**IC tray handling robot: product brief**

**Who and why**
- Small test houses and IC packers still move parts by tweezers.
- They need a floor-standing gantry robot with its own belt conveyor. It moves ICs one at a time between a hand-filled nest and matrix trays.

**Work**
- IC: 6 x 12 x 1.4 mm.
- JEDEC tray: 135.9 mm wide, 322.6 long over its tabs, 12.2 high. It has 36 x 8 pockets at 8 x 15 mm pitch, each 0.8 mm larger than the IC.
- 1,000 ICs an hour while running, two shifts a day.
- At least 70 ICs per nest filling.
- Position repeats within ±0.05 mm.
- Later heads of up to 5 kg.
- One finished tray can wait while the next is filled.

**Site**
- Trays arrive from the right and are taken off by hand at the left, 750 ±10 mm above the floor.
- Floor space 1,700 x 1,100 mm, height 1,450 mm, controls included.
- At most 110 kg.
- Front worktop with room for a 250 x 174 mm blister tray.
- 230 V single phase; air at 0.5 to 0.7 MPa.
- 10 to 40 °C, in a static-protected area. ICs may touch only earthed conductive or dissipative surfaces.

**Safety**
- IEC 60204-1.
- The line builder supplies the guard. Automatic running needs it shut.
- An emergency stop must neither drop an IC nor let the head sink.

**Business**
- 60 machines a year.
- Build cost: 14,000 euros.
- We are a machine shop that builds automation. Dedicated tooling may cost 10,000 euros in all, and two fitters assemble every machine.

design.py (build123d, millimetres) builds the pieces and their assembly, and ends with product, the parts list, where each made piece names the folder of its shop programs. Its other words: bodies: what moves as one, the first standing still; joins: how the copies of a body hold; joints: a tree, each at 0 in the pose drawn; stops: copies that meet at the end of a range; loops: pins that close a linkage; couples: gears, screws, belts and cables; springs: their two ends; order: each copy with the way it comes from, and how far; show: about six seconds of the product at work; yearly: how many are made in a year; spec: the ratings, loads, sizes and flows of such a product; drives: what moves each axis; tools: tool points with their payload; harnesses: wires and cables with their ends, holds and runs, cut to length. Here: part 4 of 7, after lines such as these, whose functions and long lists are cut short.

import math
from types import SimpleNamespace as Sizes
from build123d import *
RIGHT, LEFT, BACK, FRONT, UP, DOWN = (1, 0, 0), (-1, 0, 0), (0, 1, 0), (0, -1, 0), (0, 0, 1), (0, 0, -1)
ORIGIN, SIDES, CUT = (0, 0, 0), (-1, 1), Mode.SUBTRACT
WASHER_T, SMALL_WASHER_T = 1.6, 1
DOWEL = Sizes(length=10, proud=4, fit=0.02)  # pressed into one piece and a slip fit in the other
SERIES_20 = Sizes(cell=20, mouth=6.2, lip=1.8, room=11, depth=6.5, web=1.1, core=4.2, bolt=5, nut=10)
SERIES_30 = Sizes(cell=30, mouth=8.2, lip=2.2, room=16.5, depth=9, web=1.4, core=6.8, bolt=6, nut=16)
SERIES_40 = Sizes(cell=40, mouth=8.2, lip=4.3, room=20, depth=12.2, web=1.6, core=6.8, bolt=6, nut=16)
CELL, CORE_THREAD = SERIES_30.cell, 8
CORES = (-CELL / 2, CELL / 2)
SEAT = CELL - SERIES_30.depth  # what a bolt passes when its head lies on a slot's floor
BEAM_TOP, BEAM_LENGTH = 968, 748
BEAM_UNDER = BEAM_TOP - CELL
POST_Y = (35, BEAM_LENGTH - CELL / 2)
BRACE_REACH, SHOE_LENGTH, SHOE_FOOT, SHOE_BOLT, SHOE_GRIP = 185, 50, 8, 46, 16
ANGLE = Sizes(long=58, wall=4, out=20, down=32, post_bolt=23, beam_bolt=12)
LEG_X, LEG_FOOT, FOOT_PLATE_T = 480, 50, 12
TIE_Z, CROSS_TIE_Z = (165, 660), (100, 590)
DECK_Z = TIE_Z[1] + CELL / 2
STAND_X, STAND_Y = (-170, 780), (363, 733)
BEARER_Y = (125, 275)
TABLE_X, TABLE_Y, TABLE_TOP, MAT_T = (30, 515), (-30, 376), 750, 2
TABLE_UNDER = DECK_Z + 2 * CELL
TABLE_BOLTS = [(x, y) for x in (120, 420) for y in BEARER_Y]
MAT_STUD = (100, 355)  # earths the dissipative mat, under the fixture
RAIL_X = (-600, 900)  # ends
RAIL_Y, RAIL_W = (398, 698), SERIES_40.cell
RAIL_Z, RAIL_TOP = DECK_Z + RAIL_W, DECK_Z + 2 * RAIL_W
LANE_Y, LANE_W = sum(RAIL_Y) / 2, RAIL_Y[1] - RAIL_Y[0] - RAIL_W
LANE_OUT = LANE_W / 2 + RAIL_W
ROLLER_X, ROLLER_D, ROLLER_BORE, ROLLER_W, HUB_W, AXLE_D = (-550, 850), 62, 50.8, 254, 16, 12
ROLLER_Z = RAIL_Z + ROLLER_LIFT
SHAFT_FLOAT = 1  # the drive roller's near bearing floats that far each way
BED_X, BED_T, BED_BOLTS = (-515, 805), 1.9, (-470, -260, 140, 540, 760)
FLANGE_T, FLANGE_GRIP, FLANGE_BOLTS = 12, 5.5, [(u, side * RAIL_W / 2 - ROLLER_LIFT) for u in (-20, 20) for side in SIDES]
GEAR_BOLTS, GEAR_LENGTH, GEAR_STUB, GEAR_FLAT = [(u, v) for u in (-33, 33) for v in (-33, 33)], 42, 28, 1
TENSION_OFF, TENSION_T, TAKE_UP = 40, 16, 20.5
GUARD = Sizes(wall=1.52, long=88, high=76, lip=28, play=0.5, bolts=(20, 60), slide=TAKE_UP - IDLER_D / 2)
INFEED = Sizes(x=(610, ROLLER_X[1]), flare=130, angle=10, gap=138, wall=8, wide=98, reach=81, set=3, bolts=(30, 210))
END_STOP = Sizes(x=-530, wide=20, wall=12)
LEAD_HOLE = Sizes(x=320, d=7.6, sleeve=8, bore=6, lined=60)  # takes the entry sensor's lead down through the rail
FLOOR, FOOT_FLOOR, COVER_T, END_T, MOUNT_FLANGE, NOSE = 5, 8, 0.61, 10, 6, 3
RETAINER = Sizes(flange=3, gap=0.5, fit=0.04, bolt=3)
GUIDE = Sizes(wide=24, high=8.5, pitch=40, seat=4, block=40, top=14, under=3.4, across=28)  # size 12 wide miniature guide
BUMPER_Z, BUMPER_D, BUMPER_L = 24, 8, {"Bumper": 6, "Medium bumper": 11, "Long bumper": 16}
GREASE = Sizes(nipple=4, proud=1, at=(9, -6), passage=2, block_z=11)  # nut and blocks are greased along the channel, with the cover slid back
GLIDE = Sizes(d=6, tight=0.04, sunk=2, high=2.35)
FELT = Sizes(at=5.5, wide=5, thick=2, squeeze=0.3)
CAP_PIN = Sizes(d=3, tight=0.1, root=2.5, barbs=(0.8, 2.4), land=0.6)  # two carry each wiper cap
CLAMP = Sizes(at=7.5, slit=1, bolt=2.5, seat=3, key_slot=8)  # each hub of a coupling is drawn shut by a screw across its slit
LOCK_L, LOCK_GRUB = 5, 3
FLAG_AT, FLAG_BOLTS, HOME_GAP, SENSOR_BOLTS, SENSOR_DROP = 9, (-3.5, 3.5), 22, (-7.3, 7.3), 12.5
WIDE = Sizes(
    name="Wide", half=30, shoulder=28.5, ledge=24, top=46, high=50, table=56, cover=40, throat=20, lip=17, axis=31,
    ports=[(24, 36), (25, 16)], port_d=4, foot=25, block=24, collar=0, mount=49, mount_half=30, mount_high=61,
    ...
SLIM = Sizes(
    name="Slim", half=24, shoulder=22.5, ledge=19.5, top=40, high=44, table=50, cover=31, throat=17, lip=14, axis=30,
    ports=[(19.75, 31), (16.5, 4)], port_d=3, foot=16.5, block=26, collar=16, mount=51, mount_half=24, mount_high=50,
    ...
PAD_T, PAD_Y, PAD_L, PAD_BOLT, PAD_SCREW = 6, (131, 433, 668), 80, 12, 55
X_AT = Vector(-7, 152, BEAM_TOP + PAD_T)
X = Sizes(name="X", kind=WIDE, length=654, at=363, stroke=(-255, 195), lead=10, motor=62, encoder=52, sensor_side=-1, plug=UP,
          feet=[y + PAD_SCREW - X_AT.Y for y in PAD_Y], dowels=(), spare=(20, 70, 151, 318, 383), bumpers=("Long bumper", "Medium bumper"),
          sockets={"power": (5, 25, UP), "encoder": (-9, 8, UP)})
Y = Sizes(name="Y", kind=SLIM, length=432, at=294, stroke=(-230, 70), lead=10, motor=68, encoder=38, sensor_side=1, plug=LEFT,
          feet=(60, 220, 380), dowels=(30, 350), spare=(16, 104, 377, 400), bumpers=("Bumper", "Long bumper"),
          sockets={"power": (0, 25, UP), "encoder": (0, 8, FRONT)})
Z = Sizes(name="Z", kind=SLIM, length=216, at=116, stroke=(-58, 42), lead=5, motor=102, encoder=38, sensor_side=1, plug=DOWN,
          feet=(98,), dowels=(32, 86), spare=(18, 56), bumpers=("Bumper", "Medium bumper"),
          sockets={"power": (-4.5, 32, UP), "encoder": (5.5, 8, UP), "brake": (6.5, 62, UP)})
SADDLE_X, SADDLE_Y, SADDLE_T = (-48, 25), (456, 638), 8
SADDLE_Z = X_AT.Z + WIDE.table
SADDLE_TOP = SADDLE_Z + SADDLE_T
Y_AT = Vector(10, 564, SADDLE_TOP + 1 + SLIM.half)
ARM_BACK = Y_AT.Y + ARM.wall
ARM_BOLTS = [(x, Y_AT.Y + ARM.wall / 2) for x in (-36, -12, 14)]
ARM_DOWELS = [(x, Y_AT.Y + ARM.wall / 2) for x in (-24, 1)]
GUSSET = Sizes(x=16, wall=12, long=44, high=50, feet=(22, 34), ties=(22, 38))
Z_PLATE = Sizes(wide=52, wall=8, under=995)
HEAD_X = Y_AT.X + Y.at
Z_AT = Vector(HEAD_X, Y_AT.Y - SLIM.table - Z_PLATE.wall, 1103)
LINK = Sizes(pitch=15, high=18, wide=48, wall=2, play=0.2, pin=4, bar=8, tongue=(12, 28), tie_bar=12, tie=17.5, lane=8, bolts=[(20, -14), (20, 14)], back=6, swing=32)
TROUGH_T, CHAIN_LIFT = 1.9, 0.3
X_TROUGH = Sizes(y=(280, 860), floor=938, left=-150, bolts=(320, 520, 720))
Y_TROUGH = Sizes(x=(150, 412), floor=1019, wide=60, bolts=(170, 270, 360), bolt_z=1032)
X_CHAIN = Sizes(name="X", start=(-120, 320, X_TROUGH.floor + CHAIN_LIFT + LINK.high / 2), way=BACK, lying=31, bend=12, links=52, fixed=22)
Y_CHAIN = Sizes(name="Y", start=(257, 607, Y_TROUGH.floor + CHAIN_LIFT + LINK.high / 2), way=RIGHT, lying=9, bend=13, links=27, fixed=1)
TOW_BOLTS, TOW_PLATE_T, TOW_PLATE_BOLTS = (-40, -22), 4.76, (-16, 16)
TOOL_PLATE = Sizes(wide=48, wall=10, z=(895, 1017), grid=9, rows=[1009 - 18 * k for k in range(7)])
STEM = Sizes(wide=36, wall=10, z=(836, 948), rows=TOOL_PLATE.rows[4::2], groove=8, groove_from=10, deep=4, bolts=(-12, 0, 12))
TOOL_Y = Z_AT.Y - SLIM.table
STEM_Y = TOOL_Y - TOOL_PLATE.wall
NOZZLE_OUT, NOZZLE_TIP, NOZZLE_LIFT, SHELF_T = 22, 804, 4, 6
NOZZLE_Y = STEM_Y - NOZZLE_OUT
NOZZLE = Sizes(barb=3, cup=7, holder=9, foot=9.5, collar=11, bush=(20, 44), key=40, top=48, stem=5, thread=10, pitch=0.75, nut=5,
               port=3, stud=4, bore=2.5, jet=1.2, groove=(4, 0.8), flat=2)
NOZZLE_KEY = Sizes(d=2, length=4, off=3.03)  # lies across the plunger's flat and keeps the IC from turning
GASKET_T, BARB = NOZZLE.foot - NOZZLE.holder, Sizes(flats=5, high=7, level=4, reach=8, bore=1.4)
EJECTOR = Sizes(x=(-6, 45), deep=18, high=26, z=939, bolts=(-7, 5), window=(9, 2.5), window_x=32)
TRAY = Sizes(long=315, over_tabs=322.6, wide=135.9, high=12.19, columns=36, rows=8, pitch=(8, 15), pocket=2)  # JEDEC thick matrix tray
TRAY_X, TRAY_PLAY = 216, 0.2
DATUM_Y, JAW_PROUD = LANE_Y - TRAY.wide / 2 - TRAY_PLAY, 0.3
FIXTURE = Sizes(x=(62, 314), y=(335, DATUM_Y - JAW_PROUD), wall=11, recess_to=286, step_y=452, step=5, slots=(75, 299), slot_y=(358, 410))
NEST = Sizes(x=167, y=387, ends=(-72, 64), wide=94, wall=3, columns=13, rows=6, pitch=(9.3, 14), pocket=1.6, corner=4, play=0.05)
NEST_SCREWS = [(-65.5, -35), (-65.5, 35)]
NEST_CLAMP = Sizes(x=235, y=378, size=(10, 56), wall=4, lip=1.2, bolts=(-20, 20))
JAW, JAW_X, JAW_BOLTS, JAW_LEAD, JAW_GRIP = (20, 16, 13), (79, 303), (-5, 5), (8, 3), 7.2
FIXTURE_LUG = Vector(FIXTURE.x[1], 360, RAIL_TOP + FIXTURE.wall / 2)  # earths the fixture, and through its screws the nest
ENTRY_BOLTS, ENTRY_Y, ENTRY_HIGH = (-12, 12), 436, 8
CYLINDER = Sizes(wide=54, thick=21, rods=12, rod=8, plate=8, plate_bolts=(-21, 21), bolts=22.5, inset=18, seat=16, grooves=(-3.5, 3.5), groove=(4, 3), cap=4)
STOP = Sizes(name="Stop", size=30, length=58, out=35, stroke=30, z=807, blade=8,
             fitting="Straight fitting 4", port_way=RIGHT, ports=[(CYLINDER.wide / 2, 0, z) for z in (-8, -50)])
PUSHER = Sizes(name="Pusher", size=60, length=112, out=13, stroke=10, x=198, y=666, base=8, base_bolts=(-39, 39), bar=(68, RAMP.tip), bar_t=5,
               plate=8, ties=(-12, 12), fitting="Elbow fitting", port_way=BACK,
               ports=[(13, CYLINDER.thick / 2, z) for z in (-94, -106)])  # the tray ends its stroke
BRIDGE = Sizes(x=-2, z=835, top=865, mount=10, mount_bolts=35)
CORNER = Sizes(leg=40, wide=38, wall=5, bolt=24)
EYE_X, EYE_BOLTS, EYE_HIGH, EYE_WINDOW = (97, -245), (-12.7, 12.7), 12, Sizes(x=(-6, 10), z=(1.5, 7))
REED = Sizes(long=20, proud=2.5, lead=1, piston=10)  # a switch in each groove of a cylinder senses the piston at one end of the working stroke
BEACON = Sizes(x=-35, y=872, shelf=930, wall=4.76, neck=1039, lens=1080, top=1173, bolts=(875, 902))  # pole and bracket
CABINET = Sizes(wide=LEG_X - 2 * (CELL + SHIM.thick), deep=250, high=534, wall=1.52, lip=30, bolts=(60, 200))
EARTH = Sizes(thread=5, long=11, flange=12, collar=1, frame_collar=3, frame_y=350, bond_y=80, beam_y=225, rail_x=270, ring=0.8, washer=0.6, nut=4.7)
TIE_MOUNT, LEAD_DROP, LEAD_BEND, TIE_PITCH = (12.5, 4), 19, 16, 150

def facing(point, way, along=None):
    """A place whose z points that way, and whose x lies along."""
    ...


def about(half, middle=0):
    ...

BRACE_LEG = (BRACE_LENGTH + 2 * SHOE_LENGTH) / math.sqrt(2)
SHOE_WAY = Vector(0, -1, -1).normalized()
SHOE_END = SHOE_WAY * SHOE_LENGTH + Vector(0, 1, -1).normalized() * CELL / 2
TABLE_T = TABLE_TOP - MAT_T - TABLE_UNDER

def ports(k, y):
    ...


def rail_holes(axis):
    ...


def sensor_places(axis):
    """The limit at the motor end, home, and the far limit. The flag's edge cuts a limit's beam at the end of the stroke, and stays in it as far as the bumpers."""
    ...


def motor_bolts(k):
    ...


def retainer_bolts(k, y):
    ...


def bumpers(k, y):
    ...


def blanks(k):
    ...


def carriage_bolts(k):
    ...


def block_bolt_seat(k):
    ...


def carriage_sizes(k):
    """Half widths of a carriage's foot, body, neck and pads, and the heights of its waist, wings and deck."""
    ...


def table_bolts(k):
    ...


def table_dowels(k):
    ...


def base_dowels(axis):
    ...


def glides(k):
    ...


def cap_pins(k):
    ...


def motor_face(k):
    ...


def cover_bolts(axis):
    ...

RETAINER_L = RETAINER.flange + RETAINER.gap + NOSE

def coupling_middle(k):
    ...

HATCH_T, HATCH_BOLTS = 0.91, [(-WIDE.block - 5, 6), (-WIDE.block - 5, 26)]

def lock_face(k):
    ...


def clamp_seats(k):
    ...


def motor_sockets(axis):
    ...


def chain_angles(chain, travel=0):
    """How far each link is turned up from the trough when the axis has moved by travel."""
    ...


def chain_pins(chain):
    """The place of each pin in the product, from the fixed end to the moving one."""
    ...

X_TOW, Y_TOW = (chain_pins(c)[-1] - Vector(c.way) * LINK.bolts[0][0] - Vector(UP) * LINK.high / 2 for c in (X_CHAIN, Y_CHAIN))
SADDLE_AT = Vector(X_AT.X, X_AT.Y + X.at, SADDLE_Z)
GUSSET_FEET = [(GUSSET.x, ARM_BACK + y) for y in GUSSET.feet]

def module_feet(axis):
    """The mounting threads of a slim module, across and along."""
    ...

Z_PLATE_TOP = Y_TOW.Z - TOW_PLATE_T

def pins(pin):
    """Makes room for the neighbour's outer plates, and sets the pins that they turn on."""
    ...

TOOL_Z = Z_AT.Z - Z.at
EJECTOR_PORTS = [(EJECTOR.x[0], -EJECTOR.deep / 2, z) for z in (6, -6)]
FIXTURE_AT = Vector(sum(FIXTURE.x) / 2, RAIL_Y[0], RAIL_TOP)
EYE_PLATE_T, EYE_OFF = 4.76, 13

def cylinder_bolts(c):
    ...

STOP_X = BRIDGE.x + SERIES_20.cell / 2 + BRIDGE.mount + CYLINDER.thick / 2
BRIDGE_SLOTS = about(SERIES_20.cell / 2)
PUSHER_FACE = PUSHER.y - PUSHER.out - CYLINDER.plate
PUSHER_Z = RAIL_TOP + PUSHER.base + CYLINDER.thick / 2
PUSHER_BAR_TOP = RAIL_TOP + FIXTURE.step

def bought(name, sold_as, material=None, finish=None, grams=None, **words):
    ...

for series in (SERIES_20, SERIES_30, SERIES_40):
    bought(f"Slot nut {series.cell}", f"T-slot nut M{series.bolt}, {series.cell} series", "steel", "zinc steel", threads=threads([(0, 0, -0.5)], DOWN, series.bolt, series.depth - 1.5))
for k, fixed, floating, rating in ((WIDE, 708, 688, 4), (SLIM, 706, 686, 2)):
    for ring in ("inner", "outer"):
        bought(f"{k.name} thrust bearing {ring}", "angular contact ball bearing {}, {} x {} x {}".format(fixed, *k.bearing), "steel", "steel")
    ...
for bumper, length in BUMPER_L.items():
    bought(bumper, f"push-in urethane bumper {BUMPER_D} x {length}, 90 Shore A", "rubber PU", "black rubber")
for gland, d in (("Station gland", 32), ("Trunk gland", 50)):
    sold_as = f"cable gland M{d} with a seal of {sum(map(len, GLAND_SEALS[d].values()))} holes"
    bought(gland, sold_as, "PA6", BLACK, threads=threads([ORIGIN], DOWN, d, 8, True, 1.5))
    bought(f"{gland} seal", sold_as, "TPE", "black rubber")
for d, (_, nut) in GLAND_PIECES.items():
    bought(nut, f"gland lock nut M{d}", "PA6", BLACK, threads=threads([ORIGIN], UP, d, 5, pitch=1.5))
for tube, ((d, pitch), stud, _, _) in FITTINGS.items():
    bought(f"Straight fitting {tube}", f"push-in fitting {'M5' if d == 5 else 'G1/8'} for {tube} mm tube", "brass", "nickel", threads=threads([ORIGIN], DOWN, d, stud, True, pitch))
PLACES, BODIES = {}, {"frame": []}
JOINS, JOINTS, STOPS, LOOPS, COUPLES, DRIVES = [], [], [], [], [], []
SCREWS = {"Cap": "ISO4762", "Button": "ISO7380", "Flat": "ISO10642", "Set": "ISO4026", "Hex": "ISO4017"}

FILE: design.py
# Set screws, and screws without a locking nut on the robot, the cylinders and the gear motor, go in with medium thread locker


class Stage:
    """A sub-assembly with its own frame and its steps; ways and places are given in that frame."""

    def __init__(self, name, at=Location(), body="frame"):
        self.name, self.at, self.body, self.steps = name, at, body, []

    def point(self, point):
        return (self.at * Pos(Vector(point))).position

    def way(self, way):
        return [round(v, 6) + 0.0 for v in self.point(way) - self.point(ORIGIN)]

    def copies(self, piece, *spots, body=None):
        names = []
        for spot in spots or [ORIGIN]:
            PLACES.setdefault(piece, []).append(self.at * (spot if isinstance(spot, Location) else Pos(Vector(spot))))
            names.append(f"{piece}-{len(PLACES[piece])}")
        BODIES.setdefault(body or self.body, []).extend(names)
        return names

    def step(self, names, way=UP, travel=60, then=()):
        """They come from that way; then lists further moves, from there outward."""
        path = [self.way(move) for move in (Vector(way) * travel, *then)]
        route = {"path": path} if then else {"from": self.way(way), "travel": travel}
        self.steps.append({"put": list(names), **(route if any("put" in s for s in self.steps) else {})})
        return names

    def put(self, piece, *spots, way=UP, travel=60, body=None, then=()):
        return self.step(self.copies(piece, *spots, body=body), way, travel, then)

    def stand(self, piece, points, way, along=None, travel=30, body=None, then=()):
        """Puts round pieces on those points, each from the way of its axis."""
        return self.put(piece, *[facing(p, way, along) for p in points], way=way, travel=travel, body=body, then=then)

    def unit(self, fixed, moving, spot, body, way=UP, travel=60):
        """Puts both parts of a bought unit."""
        return self.step(self.copies(fixed, spot) + self.copies(moving, spot, body=body), way, travel)

    def dowel(self, d, owner, points, way, piece=None):
        """Presses dowels into owner at points on its face."""
        pins = self.stand(piece or f"Dowel {d}", [Vector(p) - Vector(way) * (DOWEL.length - DOWEL.proud) for p in points], way)
        join("press", pins, owner)
        return pins

    def mount(self, owner, point, way, along, slot=False):
        """Sticks a cable tie mount on a face of owner, or clips it into a slot; those in the cabinet come in by the door."""
        route = {"travel": CABINET.lip + 5, "then": [(0, -CABINET.deep, 0)]} if owner.startswith(("Cabinet", "Cable arm")) else {"travel": 15}
        mounts = self.stand("Slot clip" if slot else "Tie mount", [point], way, along, **route)
        join("snap" if slot else "glue", mounts, [owner])
        return mounts[0]

    def earth(self, owner, point, way):
        """Welds an earth stud to owner."""
        join("weld", self.stand("Earth stud", [point], way, DOWN), owner)
        self.terminal(Vector(point) + Vector(way) * EARTH.collar, way)

    def terminal(self, collar, way):
        """The washer and nut that press a ring terminal on the collar of a stud."""
        for piece, high in (("Earth washer", EARTH.ring), ("Earth nut", EARTH.ring + EARTH.washer)):
            self.stand(piece, [collar + Vector(way) * high], way)

    def take(self, stage, way=UP, travel=100, then=()):
        self.steps.append({"group": stage.name, "steps": stage.steps})
        self.step([f"@{stage.name}"], way, travel, then)
        return stage

    def screw(self, head, d, length, points, way, body=None, travel=None, then=()):
        name = f"{head} screw M{d}x{length}"
        bought(name, f"{SCREWS[head]} M{d}x{length}", finish="stainless steel")
        return self.stand(name, points, way, travel=travel or length + 2, body=body, then=then)

    def bolt(self, head, length, section, points, way, grip, nut=None, **route):
        """Screws through grip into slot nuts, at points on the section's face."""
        section.nuts([self.point(p) for p in points], self.way(way), nut)
        return self.screw(head, section.series.bolt, length, [Vector(p) + Vector(way) * grip for p in points], way, **route)


class Section(Stage):
    """A slotted section, with the nuts that are slid into it before it is fitted."""

    def __init__(self, piece, series, start, way, across, length):
        super().__init__(f"{piece.lower()} {len(PLACES.get(piece, [])) + 1} with nuts")
        self.series, self.along, self.end = series, way, Vector(start).dot(Vector(way)) + length
        self.put(piece, facing(start, way, across))

    def nuts(self, points, way, piece=None):
        names = self.copies(piece or f"Slot nut {self.series.cell}", *[facing(p, way, self.along) for p in points])
        travel = round(self.end + 20 - min(p.dot(Vector(self.along)) for p in points))
        if len(self.steps) == 1:
            self.step([], self.along, travel)
        self.steps[1]["put"] += names
        self.steps[1]["travel"] = max(travel, self.steps[1]["travel"])


def join(how, firsts, seconds):
    JOINS.extend([a, b, how] for a, b in zip(firsts, seconds * len(firsts)))


def joint(name, kind, on, moves, at, axis, span=None, **words):
    JOINTS.append({"name": name, "type": kind, "on": on, "moves": moves, "at": list(at), "axis": list(axis), **({"range": list(span)} if span else {}), **words})


def fit_foot(stage, x, y):
    under = LEG_FOOT - FOOT_PLATE_T
    stage.put("Foot plate", (x, y, under), way=DOWN, travel=20)
    stage.screw("Flat", 8, 25, [(x + dx, y, under) for dx in CORES], DOWN)
    foot = Stage(f"foot {len(PLACES['Foot plate'])}")
    foot.put("Levelling foot", (x, y, 0))
    foot.put("Foot nut", (x, y, under - 5))
    stage.take(foot, DOWN, 40)


def fit_side(name, x, front, rear):
    """Two uprights and the two ties between them; gives the stage and the ties."""
    side, start = Stage(name), POST_Y[0] + CELL / 2
    side.take(front)
    ties = [side.take(Section(piece, SERIES_30, (x, start, z), BACK, RIGHT, POST_Y[1] - POST_Y[0] - CELL), BACK) for piece, z in zip(("Lower tie", "Upper tie"), TIE_Z)]
    side.take(rear, BACK)
    for y, out in zip(POST_Y, SIDES):
        side.screw("Cap", 8, 35, [(x + dx, y + out * (SEAT - CELL / 2), z) for dx in CORES for z in TIE_Z], (0, out, 0))
        fit_foot(side, x, y)
    return side, ties


def fit_frame(machine):
    """The gantry, the right side and the ties across; gives the sections that other modules bolt to."""
    front, rear, front_leg, rear_leg = (Section(piece, SERIES_30, (x, y, LEG_FOOT), UP, RIGHT, BEAM_UNDER - LEG_FOOT) for piece, x, y in (
        ("Front post", 0, POST_Y[0]), ("Rear post", 0, POST_Y[1]), ("Front leg", LEG_X, POST_Y[0]), ("Rear leg", LEG_X, POST_Y[1])))
    gantry, left_ties = fit_side("gantry", 0, front, rear)
    beam = gantry.take(Section("Beam", SERIES_30, (0, 0, BEAM_TOP - CELL / 2), BACK, RIGHT, BEAM_LENGTH))
    gantry.screw("Cap", 8, 35, [(x, POST_Y[1], BEAM_UNDER + SEAT) for x in CORES], UP)
    for post, y in zip((front, rear), POST_Y):
        face = y - CELL / 2
        gantry.put("Post angle", (0, face, BEAM_UNDER), way=FRONT, travel=30)
        gantry.bolt("Button", 12, beam, [(x, face - ANGLE.beam_bolt, BEAM_UNDER) for x in CORES], DOWN, ANGLE.wall)
        gantry.bolt("Button", 12, post, [(x, face, BEAM_UNDER - ANGLE.post_bolt) for x in CORES], FRONT, ANGLE.wall)

    corner = Vector(0, POST_Y[0] + CELL / 2, BEAM_UNDER)
    shoes = [Stage("upper shoe", Pos(corner + (0, BRACE_LEG, 0))), Stage("lower shoe", facing(corner - (0, 0, BRACE_LEG), FRONT, LEFT))]
    brace = Stage("brace")
    brace.put("Brace", facing(shoes[0].point(SHOE_END), SHOE_WAY, RIGHT))
    for shoe in shoes:
        brace.put("Brace shoe", shoe.at, way=shoe.way(-SHOE_WAY))
        brace.screw("Cap", 8, 30, [shoe.point(SHOE_END + (x, 0, 0) - SHOE_WAY * SHOE_GRIP) for x in CORES], shoe.way(-SHOE_WAY))
    gantry.take(brace, RIGHT)
    for shoe, section in zip(shoes, (beam, front)):
        gantry.bolt("Button", 16, section, [shoe.point((x, SHOE_BOLT, 0)) for x in CORES], shoe.way(DOWN), SHOE_FOOT)

    machine.take(gantry)
    levels = [(POST_Y[0], CROSS_TIE_Z[0]), *((POST_Y[1], z) for z in CROSS_TIE_Z)]
    cross = [machine.take(Section("Cross tie", SERIES_30, (CELL, y, z), RIGHT, UP, LEG_X - 2 * CELL), RIGHT) for y, z in levels]
    right, right_ties = fit_side("right side", LEG_X, front_leg, rear_leg)
    machine.take(right, RIGHT)
    for x, out in zip((0, LEG_X), SIDES):
        machine.screw("Cap", 8, 35, [(x + out * (SEAT - 0.5 - CELL), y, z + dz) for y, z in levels for dz in CORES], (out, 0, 0))
    return Sizes(beam=beam, rear_post=rear, rear_tie=cross[-1], ties={0: left_ties, LEG_X: right_ties})


def fit_stand(machine, x):
    stand = Stage(f"stand {STAND_X.index(x) + 1}")
    stand.put("Stand tie", facing((x, STAND_Y[0] + CELL / 2, TIE_Z[0]), BACK, RIGHT))
    for y, out in zip(STAND_Y, SIDES):
        stand.put("Stand leg", facing((x, y, LEG_FOOT), UP, (-out, 0, 0)), way=(0, out, 0))
        stand.screw("Cap", 8, 35, [(x + dx, y + out * (SEAT - CELL / 2), TIE_Z[0]) for dx in CORES], (0, out, 0))
        fit_foot(stand, x, y)
    stand.put("Stand head", facing((x, STAND_Y[0] - CELL / 2, TIE_Z[1]), BACK, RIGHT))
    stand.screw("Cap", 8, 35, [(x + dx, y, DECK_Z - CELL + SEAT) for dx in CORES for y in STAND_Y], UP)
    machine.take(stand, RIGHT if x > 0 else LEFT)

def fit_conveyor(machine):
    """Gives the two rails."""
    conveyor = Stage("conveyor")
    rails = [Section("Conveyor rail", SERIES_40, (RAIL_X[0], y, RAIL_Z), RIGHT, UP, RAIL_X[1] - RAIL_X[0]) for y in RAIL_Y]
    drive, idler = (Stage(name, facing((x, LANE_Y, ROLLER_Z), BACK, RIGHT), name) for name, x in zip(("drive roller", "idler roller"), ROLLER_X))
    ends = [(facing((0, 0, side * ROLLER_W / 2), (0, 0, -side), RIGHT), (0, 0, side)) for side in SIDES]
    shaft = drive.put("Drive shaft")
    hubs = drive.put("Drive hub", ends[0][0], way=DOWN, travel=80)
    tubes = drive.put("Roller tube", ends[0][0], travel=360)
    hubs += drive.put("Drive hub", ends[1][0], travel=110)
    join("press", hubs, shaft)
    join("press", hubs, tubes)
    tubes += idler.put("Roller tube", ends[0][0])
    hubs = [hub for spot, way in ends for hub in idler.put("Idler hub", spot, way=way)]
    join("press", hubs, tubes[1:])
    for hub, (spot, way) in zip(hubs, ends):
        join("press", idler.unit("Idler bearing outer", "Idler bearing inner", spot, "frame", way, 80)[:1], [hub])
        if way == DOWN:
            idler.put("Idler axle", travel=380, body="frame")
        idler.stand("Idler spacer", [spot.position], way, travel=100, body="frame")

    conveyor.take(rails[0])
    join("press", conveyor.put("Lead bush", (LEAD_HOLE.x, RAIL_Y[0], RAIL_Z - LEAD_HOLE.lined / 2), travel=2 * RAIL_W), ["Conveyor rail-1"])
    conveyor.put("Slider bed", (0, LANE_Y, RAIL_Z), way=BACK)
    for stage in (drive, idler, rails[1]):
        conveyor.take(stage, BACK)
    for rail, side, flange, play in zip(rails, SIDES, ("Bearing flange", "Gearmotor flange"), (SHAFT_FLOAT, 0)):
        out, face = (0, side, 0), LANE_Y + side * LANE_OUT
        conveyor.bolt("Button", 12, rail, [(x, LANE_Y + side * LANE_W / 2, RAIL_Z + RAIL_W / 2) for x in BED_BOLTS], (0, -side, 0), BED_T, "Bonding nut")
        housing = Stage(flange.lower(), facing((ROLLER_X[0], face, ROLLER_Z), out, (-side, 0, 0)))
        housing.put(flange)
        join("press", housing.unit("Roller bearing outer", "Roller bearing inner", (0, 0, play), "drive roller", DOWN)[1:], shaft)
        conveyor.take(housing, out)
        conveyor.bolt("Cap", 16, rail, [(ROLLER_X[0] + u, face, ROLLER_Z + v) for u, v in FLANGE_BOLTS], out, FLANGE_GRIP)
        anchor = ROLLER_X[1] + TENSION_OFF
        conveyor.stand("Tension block", [(anchor, face, RAIL_Z)], out, (-side, 0, 0))
        conveyor.bolt("Cap", 16, rail, [(anchor, face, z) for z in about(RAIL_W / 2, RAIL_Z)], out, FLANGE_GRIP)
    belt = conveyor.copies("Belt", (sum(ROLLER_X) / 2, LANE_Y, ROLLER_Z))
    conveyor.steps.append({"put": belt, "in_place": "wound"})  # drawn in open round the rollers and closed by the pin of its lace, so that it is changed with the rails in place
    take_up = about(LANE_OUT + TENSION_T / 2, LANE_Y)
    conveyor.stand("Take-up nut", [(anchor - TENSION_T / 2, y, ROLLER_Z) for y in take_up], LEFT, UP, 10, then=[(0, 0, 60)])
    conveyor.screw("Hex", 6, 60, [(anchor + TENSION_T / 2, y, ROLLER_Z) for y in take_up], RIGHT)
    seat = LANE_Y + LANE_OUT + FLANGE_T
    motor = conveyor.unit("Gearmotor case", "Gearmotor sleeve", facing((ROLLER_X[0], seat, ROLLER_Z), BACK, RIGHT), "drive roller", BACK)
    conveyor.screw("Cap", 5, 50, [(ROLLER_X[0] + u, seat + GEAR_LENGTH, ROLLER_Z + v) for u, v in GEAR_BOLTS], BACK)
    joint("conveyor", "hinge", "frame", "drive roller", drive.point(ORIGIN), FRONT)
    joint("idler", "hinge", "frame", "idler roller", idler.point(ORIGIN), FRONT)
    COUPLES.append({"follows": "idler", "drive": "conveyor", "between": tubes[::-1], "belt": belt[0]})
    DRIVES.append({"joint": "conveyor", "by": motor, "rated": 3.5, "peak": 7, "speed": 300, "brake": False})

    for x in STAND_X:
        fit_stand(machine, x)
    machine.take(conveyor, UP, 5, [(0, -30, 0), (RAIL_X[0] - RAIL_X[1], 0, 0)])
    for rail, y in zip(rails, RAIL_Y):
        for x in (0, LEG_X, *STAND_X):
            machine.bolt("Cap", 30, rail, [(x + dx, y, DECK_Z) for dx in CORES], DOWN, SEAT, travel=120)
    for x, out in zip(RAIL_X, SIDES):
        machine.put("Nip guard", facing((x, LANE_Y, DECK_Z), UP, (-out, 0, 0)), way=(out, 0, 0), travel=100)
        for rail, y in zip(rails, RAIL_Y):
            machine.bolt("Button", 12, rail, [(x - out * u, y, DECK_Z) for u in GUARD.bolts], DOWN, GUARD.wall)
    return rails


def fit_table(machine, frame):
    bearers = []
    for y in BEARER_Y:
        bearers.append(machine.take(Section("Table bearer", SERIES_30, (-CELL, y, DECK_Z + CELL), RIGHT, UP, LEG_X + 2 * CELL), RIGHT, 560))
        for x in (0, LEG_X):
            machine.stand("Washer M6", [(x + dx, y, DECK_Z + SEAT - 0.5) for dx in CORES], UP, travel=42)
            machine.bolt("Cap", 30, frame.ties[x][1], [(x + dx, y, DECK_Z) for dx in CORES], UP, SEAT - 0.5 + WASHER_T, travel=70)
    corner = Vector(TABLE_X[0], TABLE_Y[0], TABLE_UNDER)
    board = machine.put("Table board", corner)
    for bearer, row in zip(bearers, BEARER_Y):
        machine.bolt("Flat", 20, bearer, [(x, y, TABLE_UNDER) for x, y in TABLE_BOLTS if y == row], UP, TABLE_T)
    join("glue", machine.put("Table mat", corner + (0, 0, TABLE_T)) + machine.put("Table edging", corner, way=FRONT), board)


def fit_earth_points(machine, frame, rails):
    """The studs that earth the frame, the beam, the conveyor's rails and the mat; gives the copies that their terminals lie on."""
    studs, upper_tie = [], frame.ties[0][1]
    for section, spot, way, lead in ((upper_tie, (CELL, EARTH.frame_y, TIE_Z[1]), RIGHT, FRONT), (upper_tie, (CORES[0], EARTH.bond_y, DECK_Z - CELL), DOWN, LEFT),
                                     (frame.beam, (-CELL, EARTH.beam_y, BEAM_TOP - CELL / 2), LEFT, FRONT),
                                     *((rail, (EARTH.rail_x, y, DECK_Z), DOWN, RIGHT) for rail, y in zip(rails, RAIL_Y))):
        section.nuts([Vector(spot)], way)
        studs += machine.stand("Frame stud", [spot], way, lead)
        machine.terminal(Vector(spot) + Vector(way) * EARTH.frame_collar, way)
    for z, way in ((TABLE_TOP, UP), (TABLE_UNDER, DOWN)):
        machine.stand("Washer M5", [(*MAT_STUD, z)], way)
    machine.screw("Button", EARTH.thread, 30, [(*MAT_STUD, TABLE_TOP + SMALL_WASHER_T)], UP)
    spot = Vector(*MAT_STUD, TABLE_UNDER - SMALL_WASHER_T)
    nut, = machine.stand("Earth nut", [spot], DOWN, FRONT)
    machine.terminal(spot - (0, 0, EARTH.nut), DOWN)
    return Sizes(frame=studs[0], bond=studs[1:3], rails=studs[3:], mat=nut)


def fit_module(axis, at, body, torque):
    """One linear module, built on the bench, with its joints and its drive."""
    k, n = axis.kind, axis.name
    slide, rotor = f"{n} slide", f"{n} screw"
    module = Stage(f"{n} module", at, body)

    def on_axis(y, way=BACK, along=k.access):
        return facing((0, y, k.axis), way, along)

    base = module.put(f"{n} base")
    if axis.dowels:
        module.dowel(k.dowel, base, [(x, y, 0) for x, y in base_dowels(axis)], DOWN)
    if axis is Z:
        join("press", module.put("Blanking plug", *blanks(k)), base)
    module.put(f"{n} guide rail", (0, 0, FLOOR))
    module.screw("Cap", 4, 8, [(0, y, FLOOR + GUIDE.seat) for y in rail_holes(axis)], UP)

    runner = Stage(f"{n} carriage", at, slide)
    nut_face, deck = axis.at - k.carriage / 2, carriage_sizes(k).deck
    table = runner.put(f"{k.name} carriage", (0, axis.at, 0))
    runner.dowel(k.dowel, table, [(x, axis.at + y, k.table) for x, y in table_dowels(k)], UP)
    cap_pegs = [runner.dowel(CAP_PIN.d, table, [(x, axis.at + side * k.wings / 2, z) for x, z in cap_pins(k)], (0, side, 0), "Cap pin") for side in SIDES]
    join("press", runner.put("Cover glide", *[(x, axis.at + y, deck - GLIDE.sunk) for x, y in glides(k)]), table)
    runner.put(f"{k.name} guide block", *[(0, y, FLOOR) for y in about(k.slider_pitch / 2, axis.at)], way=DOWN)
    runner.screw("Cap", 3, k.slider_screw, [(x, axis.at + y, block_bolt_seat(k)) for x, y in carriage_bolts(k)], UP)
    screw_set = runner.step(runner.copies(f"{n} ball screw", on_axis(0), body=rotor) + runner.copies(f"{n} ball nut", on_axis(nut_face, along=RIGHT)), FRONT, axis.length)
    runner.screw("Cap", k.nut_bolt, 2 * k.flange_t, [(x, nut_face - k.flange_t, k.axis) for x in about(k.nut_pcd / 2)], FRONT)
    nipple = Stage("nut", on_axis(nut_face, along=RIGHT)).point((*GREASE.at, -k.flange_t - GREASE.proud))
    join("press", runner.stand("Grease nipple", [nipple], FRONT), screw_set[1:])
    module.take(runner, BACK, axis.length + 60)

    far = axis.length + 0.5
    module.unit(f"{k.name} floating bearing outer", f"{k.name} floating bearing inner", on_axis(far), rotor, BACK, 20)
    module.put(f"{k.name} clip", on_axis(far + k.floating[2], along=DOWN), travel=20, body=rotor)
    for piece, bumper, y, inward in (("end plate", axis.bumpers[1], axis.length, FRONT), ("bearing block", axis.bumpers[0], 0, BACK)):
        end = Stage(f"{n} {piece}", at, body)
        plate = end.put(f"{k.name} {piece}", (0, y, 0))
        buffers = end.stand(bumper, bumpers(k, y), inward)
        join("press", buffers, plate)
        module.take(end, -Vector(inward))
    module.screw("Button", k.port_d, 16, ports(k, axis.length + END_T), BACK)
    for row in (1, 0):
        module.unit(f"{k.name} thrust bearing outer", f"{k.name} thrust bearing inner", on_axis(NOSE - k.block + row * k.bearing[2]), rotor, FRONT)
    module.put(f"{k.name} spacer", on_axis(lock_face(k)), way=FRONT, body=rotor)
    module.put(f"{k.name} lock nut", on_axis(lock_face(k), FRONT), way=FRONT, body=rotor)
    module.screw("Set", 3, LOCK_GRUB, [Vector(0, lock_face(k) - LOCK_L / 2, k.axis) + Vector(k.access) * (k.journal / 2 + LOCK_GRUB)], k.access, rotor)
    retainer_face = NOSE - k.block - RETAINER_L
    module.put(f"{k.name} retainer", on_axis(retainer_face), way=FRONT)
    module.screw("Button", RETAINER.bolt, 10, retainer_bolts(k, retainer_face), FRONT)
    coupling = module.put(f"{k.name} coupling", on_axis(coupling_middle(k)), way=FRONT, body=rotor)
    motor_hub, screw_hub = (Stage("coupling", on_axis(coupling_middle(k))).point(spot) for spot in clamp_seats(k))
    module.screw("Cap", CLAMP.bolt, 8, [screw_hub], k.access, rotor)
    module.put(f"{k.name} motor mount", way=FRONT)
    module.screw("Cap", k.port_d, 40, ports(k, -k.block - MOUNT_FLANGE), FRONT)
    face = motor_face(k)
    motor = module.step(module.copies(f"{n} motor case", on_axis(face, along=axis.plug)) + module.copies(f"{n} motor shaft", on_axis(face), body=rotor), FRONT)
    module.screw("Cap", k.motor_bolt, 2 * k.motor_flange, [(u, face - k.motor_flange, k.axis + v) for u, v in motor_bolts(k)], FRONT)
    module.screw("Cap", CLAMP.bolt, 8, [motor_hub], k.access, rotor, travel=k.axis + 10)
    join("clamp", screw_set[:1] + motor[1:], coupling)
    axis.plugs = {use: module.put(f"Motor {use} plug", on_axis(face, along=axis.plug) * place, way=axis.plug, travel=20)[0]
                  for use, place in motor_sockets(axis).items()}
    join("snap", list(axis.plugs.values()), motor[:1])

    module.put(f"{n} cover", (0, 0, k.high - COVER_T))
    module.screw("Button", 3, 5, [(x, y, k.high) for x, y in cover_bolts(axis)], UP)
    for side, pins in zip(SIDES, cap_pegs):
        y = axis.at + side * k.wings / 2
        wiper = Stage(f"{n} wiper {SIDES.index(side) + 1}", at * facing((0, y, 0), UP, (side, 0, 0)), slide)
        cap = wiper.put(f"{k.name} wiper cap")
        join("press", wiper.put(f"{k.name} felt", (0, 0, k.high - FELT.squeeze), way=DOWN), cap)
        join("press", pins, cap)
        module.take(wiper, (0, side, 0), 10, [(0, 0, 60)])
    side, level = axis.sensor_side, k.top - SENSOR_DROP
    out = (side, 0, 0)
    for y in sensor_places(axis):
        module.unit("Limit sensor", "Sensor lamp", facing((side * k.shoulder, y, level), out, UP), body, out)
        module.screw("Button", 3, 6, [(side * (k.shoulder + 2), y + dy, level) for dy in SENSOR_BOLTS], out)
    first, home, last = (y - LEAD_BEND for y in sensor_places(axis))
    ties = math.ceil((last - home) / TIE_PITCH)
    axis.mounts = [module.mount(base[0], (side * k.half, y, level - LEAD_DROP), out, BACK)
                   for y in (first, home, *(round(home + (last - home) * n / ties) for n in range(1, ties + 1)))]
    module.stand("Sensor flag", [(side * k.half, axis.at + FLAG_AT, k.top + 6)], out, UP, body=slide)
    module.screw("Cap", 2.5, 8, [(side * (k.half + 4.5), axis.at + FLAG_AT + y, k.top + 6) for y in FLAG_BOLTS], out, slide)
    if k is WIDE:
        module.put("Coupling hatch", (k.mount_half, 0, 0), way=RIGHT)
        module.screw("Button", 3, 6, [(k.mount_half + HATCH_T, y, z) for y, z in HATCH_BOLTS] + [(k.shoulder, y, level) for y in axis.spare], RIGHT)

    first, last = axis.stroke
    if axis is Z:  # the head can be raised past its limit, as far as the bumpers
        first = BUMPER_L[axis.bumpers[0]] + k.flange_t - nut_face
        STOPS.append({"joint": f"{n} axis", "at": first, "between": [screw_set[1], buffers[0]]})
    joint(f"{n} axis", "slide", body, slide, module.point((0, axis.at, FLOOR + GUIDE.high / 2)), module.way(BACK), (first, last))
    joint(rotor, "hinge", body, rotor, module.point((0, NOSE - k.block + k.bearing[2], k.axis)), module.way(BACK))
    COUPLES.append({"follows": rotor, "drive": f"{n} axis", "ratio": -360 / axis.lead, "between": screw_set, "unit": True})
    thrust = round(0.9 * 2 * math.pi * torque / (axis.lead / 1000))
    DRIVES.append({"joint": f"{n} axis", "by": motor, "rated": thrust, "peak": 3 * thrust, "speed": 50 * axis.lead, "brake": axis is Z})
    return module


def fit_chain(stage, chain, body, moving):
    """The links, hinged one to the next, between the trough on body and the tow point on moving."""
    points, angles = chain_pins(chain), chain_angles(chain)
    across = Vector(chain.way).cross(Vector(UP))
    names, before = stage.copies("Chain anchor", facing(points[0], UP, chain.way), body=body), body
    for n, (point, angle) in enumerate(zip(points, angles)):
        link = body if n < chain.fixed else f"{chain.name} chain {n}"  # links that never leave the trough are fixed to it
        names += stage.copies("Chain link", facing(point, UP, chain.way) * Rot(0, -angle, 0), body=link)
        if link != body:
            low = angles[n - 1] - angle - (LINK.back if n > chain.fixed else 0)
            joint(link, "hinge", before, link, point, across, (low, low + LINK.swing), limp=True)  # the links' moulded stops are left off
        before = link
    names += stage.copies("Chain tow end", facing(points[-1], UP, chain.way), body=moving)
    LOOPS.append({"between": [moving, before], "at": list(points[-1]), "axis": list(across)})
    stage.steps += [{"put": [name], "in_place": "opened"} for name in names]
    anchor, tow = ([point - Vector(chain.way) * u + across * v + (0, 0, LINK.wall - LINK.high / 2) for u, v in LINK.bolts] for point in (points[0], points[-1]))
    stage.screw("Button", 4, 10, anchor, UP, body)
    stage.stand("Chain nut", [head - (0, 0, LINK.wall + CHAIN_LIFT + TROUGH_T) for head in anchor], DOWN, body=body)
    stage.screw("Button", 4, 6, tow, UP, moving)


def fit_head():
    head, n = Stage("head", Pos(HEAD_X, 0, 0), "Z slide"), NOZZLE
    face = STEM_Y - STEM.wall
    head.put("Head stem", (0, STEM_Y, STEM.z[0]))
    head.put("Nozzle shelf", (0, STEM_Y, STEM.z[0]), way=DOWN)
    head.screw("Cap", 3, 12, [(x, STEM_Y - STEM.wall / 2, STEM.z[0] - SHELF_T) for x in STEM.bolts], DOWN)
    nozzle = Stage("nozzle", Pos(HEAD_X, NOZZLE_Y, NOZZLE_TIP), "plunger")
    plunger = nozzle.put("Nozzle plunger")
    nozzle.put("Port gasket", (0, 0, n.holder), way=DOWN)
    holder = nozzle.put("Cup holder", way=DOWN)
    join("press", nozzle.put("Suction cup", way=DOWN), holder)
    nozzle.put("Nozzle spring", (0, 0, n.collar), body="Z slide")
    bush = nozzle.put("Nozzle bush", (0, 0, n.bush[0]), body="Z slide")
    clip = nozzle.put("Nozzle clip", (0, 0, n.bush[1]), way=LEFT, travel=20)
    join("press", nozzle.stand("Nozzle key", [(NOZZLE_KEY.off, -NOZZLE_KEY.length / 2, n.key)], BACK, body="Z slide"), bush)
    nozzle.put("Nozzle nut", (0, 0, STEM.z[0] - SHELF_T - n.nut - NOZZLE_TIP), body="Z slide")
    head.take(nozzle, DOWN)
    head.put("Nozzle nut", (0, NOZZLE_Y, STEM.z[0] + EARTH.ring), travel=40)  # clamps the lug that earths the nozzle
    head.put("Port gasket", (0, NOZZLE_Y, NOZZLE_TIP + n.top), body="plunger")
    head.stand("Barb fitting", [(0, NOZZLE_Y, NOZZLE_TIP + n.top + GASKET_T)], UP, FRONT, body="plunger")
    joint("nozzle", "slide", "Z slide", "plunger", nozzle.point((0, 0, sum(n.bush) / 2)), UP, (0, NOZZLE_LIFT))
    STOPS.extend([{"joint": "nozzle", "at": 0, "between": clip + bush}, {"joint": "nozzle", "at": NOZZLE_LIFT, "between": plunger + bush}])
    ejector = Stage("ejector", Pos(HEAD_X, face, EJECTOR.z), "Z slide")
    ejector.put("Ejector")
    for port, way in zip(EJECTOR_PORTS, (UP, FRONT)):
        ejector.stand("Elbow fitting", [port], LEFT, way)
    return head, ejector


def fit_robot(machine, frame):
    x_module = fit_module(X, Pos(X_AT), "frame", 0.64)
    x_module.put("Module pad", *[(-X_AT.X, y - X_AT.Y, -PAD_T) for y in PAD_Y], way=DOWN)
    x_module.screw("Flat", 4, 12, [(side * WIDE.foot, y, -PAD_T) for y in X.feet for side in SIDES], DOWN)
    machine.take(x_module)
    machine.screw("Cap", 6, 25, [(x, y + PAD_BOLT, BEAM_TOP - SEAT + 1.5) for x in CORES for y in PAD_Y], DOWN, travel=40, then=[(-100, 0, 0)])
    machine.put("X trough", (-CELL, X_TROUGH.y[0], X_TROUGH.floor), way=LEFT)
    machine.bolt("Button", 10, frame.beam, [(-CELL, y, BEAM_TOP - CELL / 2) for y in X_TROUGH.bolts], LEFT, TROUGH_T)

    arm = Stage("arm", body="X slide")
    arm.dowel(WIDE.dowel, arm.put("Saddle", SADDLE_AT), [(x, y, SADDLE_TOP) for x, y in ARM_DOWELS], UP)
    arm.put("Arm beam", Y_AT)
    arm.screw("Flat", 6, 20, [(x, y, SADDLE_Z) for x, y in ARM_BOLTS], DOWN)
    arm.put("Arm gusset", (GUSSET.x, ARM_BACK, SADDLE_TOP))
    arm.screw("Flat", 4, 16, [(x, y, SADDLE_Z) for x, y in GUSSET_FEET], DOWN)
    arm.screw("Cap", 4, 16, [(GUSSET.x, ARM_BACK + 8, SADDLE_TOP + z) for z in GUSSET.ties], BACK)
    machine.take(arm)
    machine.screw("Flat", 5, 16, [SADDLE_AT + (x, y, SADDLE_T) for x, y in table_bolts(WIDE)], UP, "X slide")
    y_module = machine.take(fit_module(Y, facing(Y_AT, FRONT, DOWN), "X slide", 0.32), FRONT)
    machine.screw("Cap", 4, 12, [y_module.point((u, v, -5)) for u, v in module_feet(Y)], BACK, "X slide")
    machine.put("Y trough", (Y_TROUGH.x[0], ARM_BACK, Y_TROUGH.floor), way=BACK, body="X slide")
    machine.screw("Button", 4, 10, [(x, ARM_BACK + TROUGH_T, Y_TROUGH.bolt_z) for x in Y_TROUGH.bolts], BACK, "X slide")
    machine.put("X tow arm", X_TOW, body="X slide")
    machine.screw("Cap", 4, 12, [(x, X_TOW.Y, SADDLE_TOP + 5) for x in TOW_BOLTS], UP, "X slide")

    middle = y_module.point((0, Y.at, SLIM.table))
    machine.put("Z adapter", middle, way=FRONT, body="Y slide")
    machine.screw("Cap", 4, 12, [y_module.point((u, Y.at + v, SLIM.table + 3.5)) for u, v in table_bolts(SLIM)], FRONT, "Y slide")
    z_module = machine.take(fit_module(Z, facing(Z_AT, FRONT, LEFT), "Y slide", 0.32), FRONT)
    machine.screw("Cap", 4, 14, [z_module.point((u, v, -Z_PLATE.wall)) for u, v in module_feet(Z)], BACK, "Y slide")
    machine.put("Y tow plate", (HEAD_X, Z_AT.Y, Z_PLATE_TOP), body="Y slide")
    machine.screw("Cap", 4, 12, [(HEAD_X + x, Z_AT.Y + Z_PLATE.wall / 2, Y_TOW.Z) for x in TOW_PLATE_BOLTS], UP, "Y slide")
    fit_chain(machine, X_CHAIN, "frame", "X slide")
    fit_chain(machine, Y_CHAIN, "X slide", "Y slide")

    machine.put("Tool plate", (HEAD_X, TOOL_Y, TOOL_Z), way=FRONT, body="Z slide")
    machine.screw("Button", 4, 16, [(HEAD_X + x, STEM_Y, TOOL_Z + z) for x, z in table_bolts(SLIM)], FRONT, "Z slide")
    head, ejector = fit_head()
    machine.take(head, FRONT)
    machine.screw("Cap", 4, 16, [(x, STEM_Y - STEM.wall + STEM.deep, z) for x in about(TOOL_PLATE.grid, HEAD_X) for z in STEM.rows], FRONT, "Z slide")
    machine.take(ejector, FRONT)
    machine.screw("Cap", 3, 20, [ejector.point((0, -14, z)) for z in EJECTOR.bolts], FRONT, "Z slide")

    b = BEACON
    machine.put("Beacon bracket", (CORES[0], BEAM_LENGTH, b.shelf), way=BACK)
    machine.bolt("Button", 12, frame.rear_post, [(CORES[0], BEAM_LENGTH, z) for z in b.bolts], BACK, b.wall)
    machine.put("Beacon pole", (b.x, b.y, b.shelf))
    machine.stand("Pole nut", [(b.x, b.y, b.shelf - b.wall)], DOWN)
    machine.step(machine.copies("Beacon base", (b.x, b.y, b.neck)) + machine.copies("Beacon lens", (b.x, b.y, b.lens)))


def fit_cylinder(stage, c, at, tube_way):
    """A twin-rod cylinder on its mount, run out by its working stroke; gives its own frame."""
    own, name = Stage(c.name, at), c.name.lower()
    parts = stage.unit(f"{c.name} cylinder", f"{c.name} rods", at, name, own.way(BACK))
    stage.screw("Cap", 4, 22, [own.point((x, CYLINDER.seat - CYLINDER.thick / 2, z)) for x, z in cylinder_bolts(c)], own.way(BACK))
    stage.stand(c.fitting, [own.point(p) for p in c.ports], own.way(c.port_way), tube_way)
    back = CYLINDER.cap + REED.piston - c.length
    switches = [at * Pos(x, CYLINDER.thick / 2, z) for x, z in zip(CYLINDER.grooves, (back + c.stroke, back))]
    join("clamp", stage.put("Reed switch", *switches, way=own.way(DOWN), travel=c.length), parts[:1])
    joint(name, "slide", "frame", name, own.point(ORIGIN), own.way(DOWN), (c.stroke - c.size, c.stroke))
    DRIVES.append({"joint": name, "by": parts, "rated": 150, "peak": 200, "speed": 200, "brake": False})  # two 16 mm pistons at 0.5 MPa
    return own


def fit_station(machine, rails):
    """The fixture with its nest, the pusher, the sensors, the guides and the stops."""
    f, top = FIXTURE, RAIL_TOP + FIXTURE.wall
    fixture = Stage("fixture")
    fixture.put("Fixture plate", FIXTURE_AT)
    fixture.put("Nest", (NEST.x, NEST.y, top - NEST.wall))
    fixture.screw("Flat", 3, 8, [(NEST.x + u, NEST.y + v, top) for u, v in NEST_SCREWS], UP)
    fixture.put("Nest clamp", (NEST_CLAMP.x, NEST_CLAMP.y, top))
    fixture.screw("Button", 3, 12, [(NEST_CLAMP.x, NEST_CLAMP.y + v, top + NEST_CLAMP.wall) for v in NEST_CLAMP.bolts], UP)
    fixture.put("Entry sensor", (f.x[1], ENTRY_Y, RAIL_TOP + ENTRY_HIGH), way=RIGHT)
    fixture.screw("Cap", 3, 16, [(f.x[1] + 12, ENTRY_Y + v, RAIL_TOP + ENTRY_HIGH) for v in ENTRY_BOLTS], RIGHT)
    EARTH_POINTS.fixture, = fixture.stand("Earth washer", [FIXTURE_LUG], RIGHT, BACK)
    fixture.screw("Button", EARTH.thread, 8, [FIXTURE_LUG + (EARTH.washer + EARTH.ring, 0, 0)], RIGHT)

    bar, p = Stage("pusher bar", body="pusher"), PUSHER
    bar.put("Pusher bar", (p.x, PUSHER_FACE, PUSHER_BAR_TOP))
    bar.put("Pusher plate", (p.x, PUSHER_FACE, PUSHER_Z))
    bar.screw("Flat", 3, 12, [(p.x + x, PUSHER_FACE - p.plate / 2, PUSHER_BAR_TOP - p.bar_t) for x in p.ties], DOWN)
    for stage, side in zip((fixture, bar), SIDES):
        y = LANE_Y + side * (TRAY.wide / 2 + TRAY_PLAY + JAW[1] / 2)
        stage.put("Tray jaw", *[facing((x, y, PUSHER_BAR_TOP), UP, (-side, 0, 0)) for x in JAW_X])
        stage.screw("Cap", 3, 12, [(x + u, y, PUSHER_BAR_TOP + JAW_GRIP) for x in JAW_X for u in JAW_BOLTS], UP)
    pusher = Stage("pusher")
    pusher.put("Pusher base", (p.x, p.y, RAIL_TOP))
    fit_cylinder(pusher, p, facing((p.x, p.y, PUSHER_Z), FRONT, RIGHT), LEFT)
    pusher.take(bar, FRONT)
    pusher.screw("Cap", 4, 12, [(p.x + x, PUSHER_FACE - 5, PUSHER_Z) for x in CYLINDER.plate_bolts], FRONT, "pusher")
    machine.take(fixture)
    machine.stand("Washer M6", [(x, RAIL_Y[0], top) for x in f.slots], UP)
    machine.bolt("Cap", 22, rails[0], [(x, RAIL_Y[0], RAIL_TOP) for x in f.slots], UP, f.wall + WASHER_T)
    machine.take(pusher)
    machine.stand("Washer M6", [(p.x + x, RAIL_Y[1], RAIL_TOP + p.base) for x in p.base_bolts], UP)
    machine.bolt("Cap", 20, rails[1], [(p.x + x, RAIL_Y[1], RAIL_TOP) for x in p.base_bolts], UP, p.base + WASHER_T)

    for along in EYE_X:
        eye = Vector(along, RAIL_Y[1] - EYE_OFF, RAIL_TOP + EYE_PLATE_T)
        machine.put("Sensor plate", (along, RAIL_Y[1], RAIL_TOP))
        machine.bolt("Button", 12, rails[1], [(x, RAIL_Y[1], RAIL_TOP) for x in about(9, along)], UP, EYE_PLATE_T)
        machine.unit("Tray sensor", "Tray sensor window", eye, "frame")
        machine.screw("Button", 3, 16, [eye + (u, 0, EYE_HIGH) for u in EYE_BOLTS], UP)

    g = INFEED
    machine.put("End stop", (END_STOP.x, LANE_Y, RAIL_TOP))
    for rail, y, edge, way in zip(rails, RAIL_Y, (DATUM_Y, DATUM_Y + g.gap), (UP, DOWN)):
        machine.bolt("Cap", 22, rail, [(END_STOP.x, y, RAIL_TOP)], UP, END_STOP.wall)
        machine.put("Infeed guide", facing((g.x[0], edge, RAIL_TOP + g.wall / 2), way, RIGHT))
        machine.stand("Washer M6", [(g.x[0] + x, y, RAIL_TOP + g.wall) for x in g.bolts], UP)
        machine.bolt("Cap", 20, rail, [(g.x[0] + x, y, RAIL_TOP) for x in g.bolts], UP, g.wall + WASHER_T)

    cell, b = SERIES_20.cell, BRIDGE
    bridge = Stage("stop bridge")
    span = bridge.take(Section("Bridge bar", SERIES_20, (b.x, LANE_Y - LANE_OUT, b.z), BACK, UP, 2 * LANE_OUT))
    bridge.put("Stop mount", (b.x + cell / 2, LANE_Y, b.z), way=RIGHT)
    bridge.bolt("Cap", 16, span, [(b.x + cell / 2, y, b.z + z) for y in about(b.mount_bolts, LANE_Y) for z in BRIDGE_SLOTS], RIGHT, b.mount)
    stop = fit_cylinder(bridge, STOP, facing((STOP_X, LANE_Y, STOP.z), DOWN, BACK), RIGHT)
    bridge.put("Stop blade", stop.point((0, 0, STOP.out + CYLINDER.plate)), way=DOWN, body="stop")
    bridge.screw("Flat", 4, 16, [stop.point((x, 0, STOP.out + CYLINDER.plate + STOP.blade)) for x in CYLINDER.plate_bolts], DOWN, "stop")
    for rail, y in zip(rails, RAIL_Y):
        foot = Stage(f"bridge foot {RAIL_Y.index(y) + 1}")
        post = foot.take(Section("Bridge post", SERIES_20, (b.x - cell, y, RAIL_TOP), UP, BACK, b.top - RAIL_TOP))
        foot.put("Corner bracket", (b.x - cell / 2, y, RAIL_TOP), way=RIGHT)
        foot.bolt("Button", 10, post, [(b.x - cell / 2, y + v, RAIL_TOP + CORNER.bolt) for v in BRIDGE_SLOTS], RIGHT, CORNER.wall)
        machine.take(foot, UP, 40)
        machine.bolt("Button", 16, rail, [(b.x - cell / 2 + CORNER.bolt, y, RAIL_TOP)], UP, CORNER.wall, travel=60)
    machine.take(bridge, UP, 30, [(100, 0, 0)])
    for y in RAIL_Y:
        machine.bolt("Button", 25, span, [(b.x - cell / 2, y + v, b.z + v) for v in BRIDGE_SLOTS], LEFT, cell)
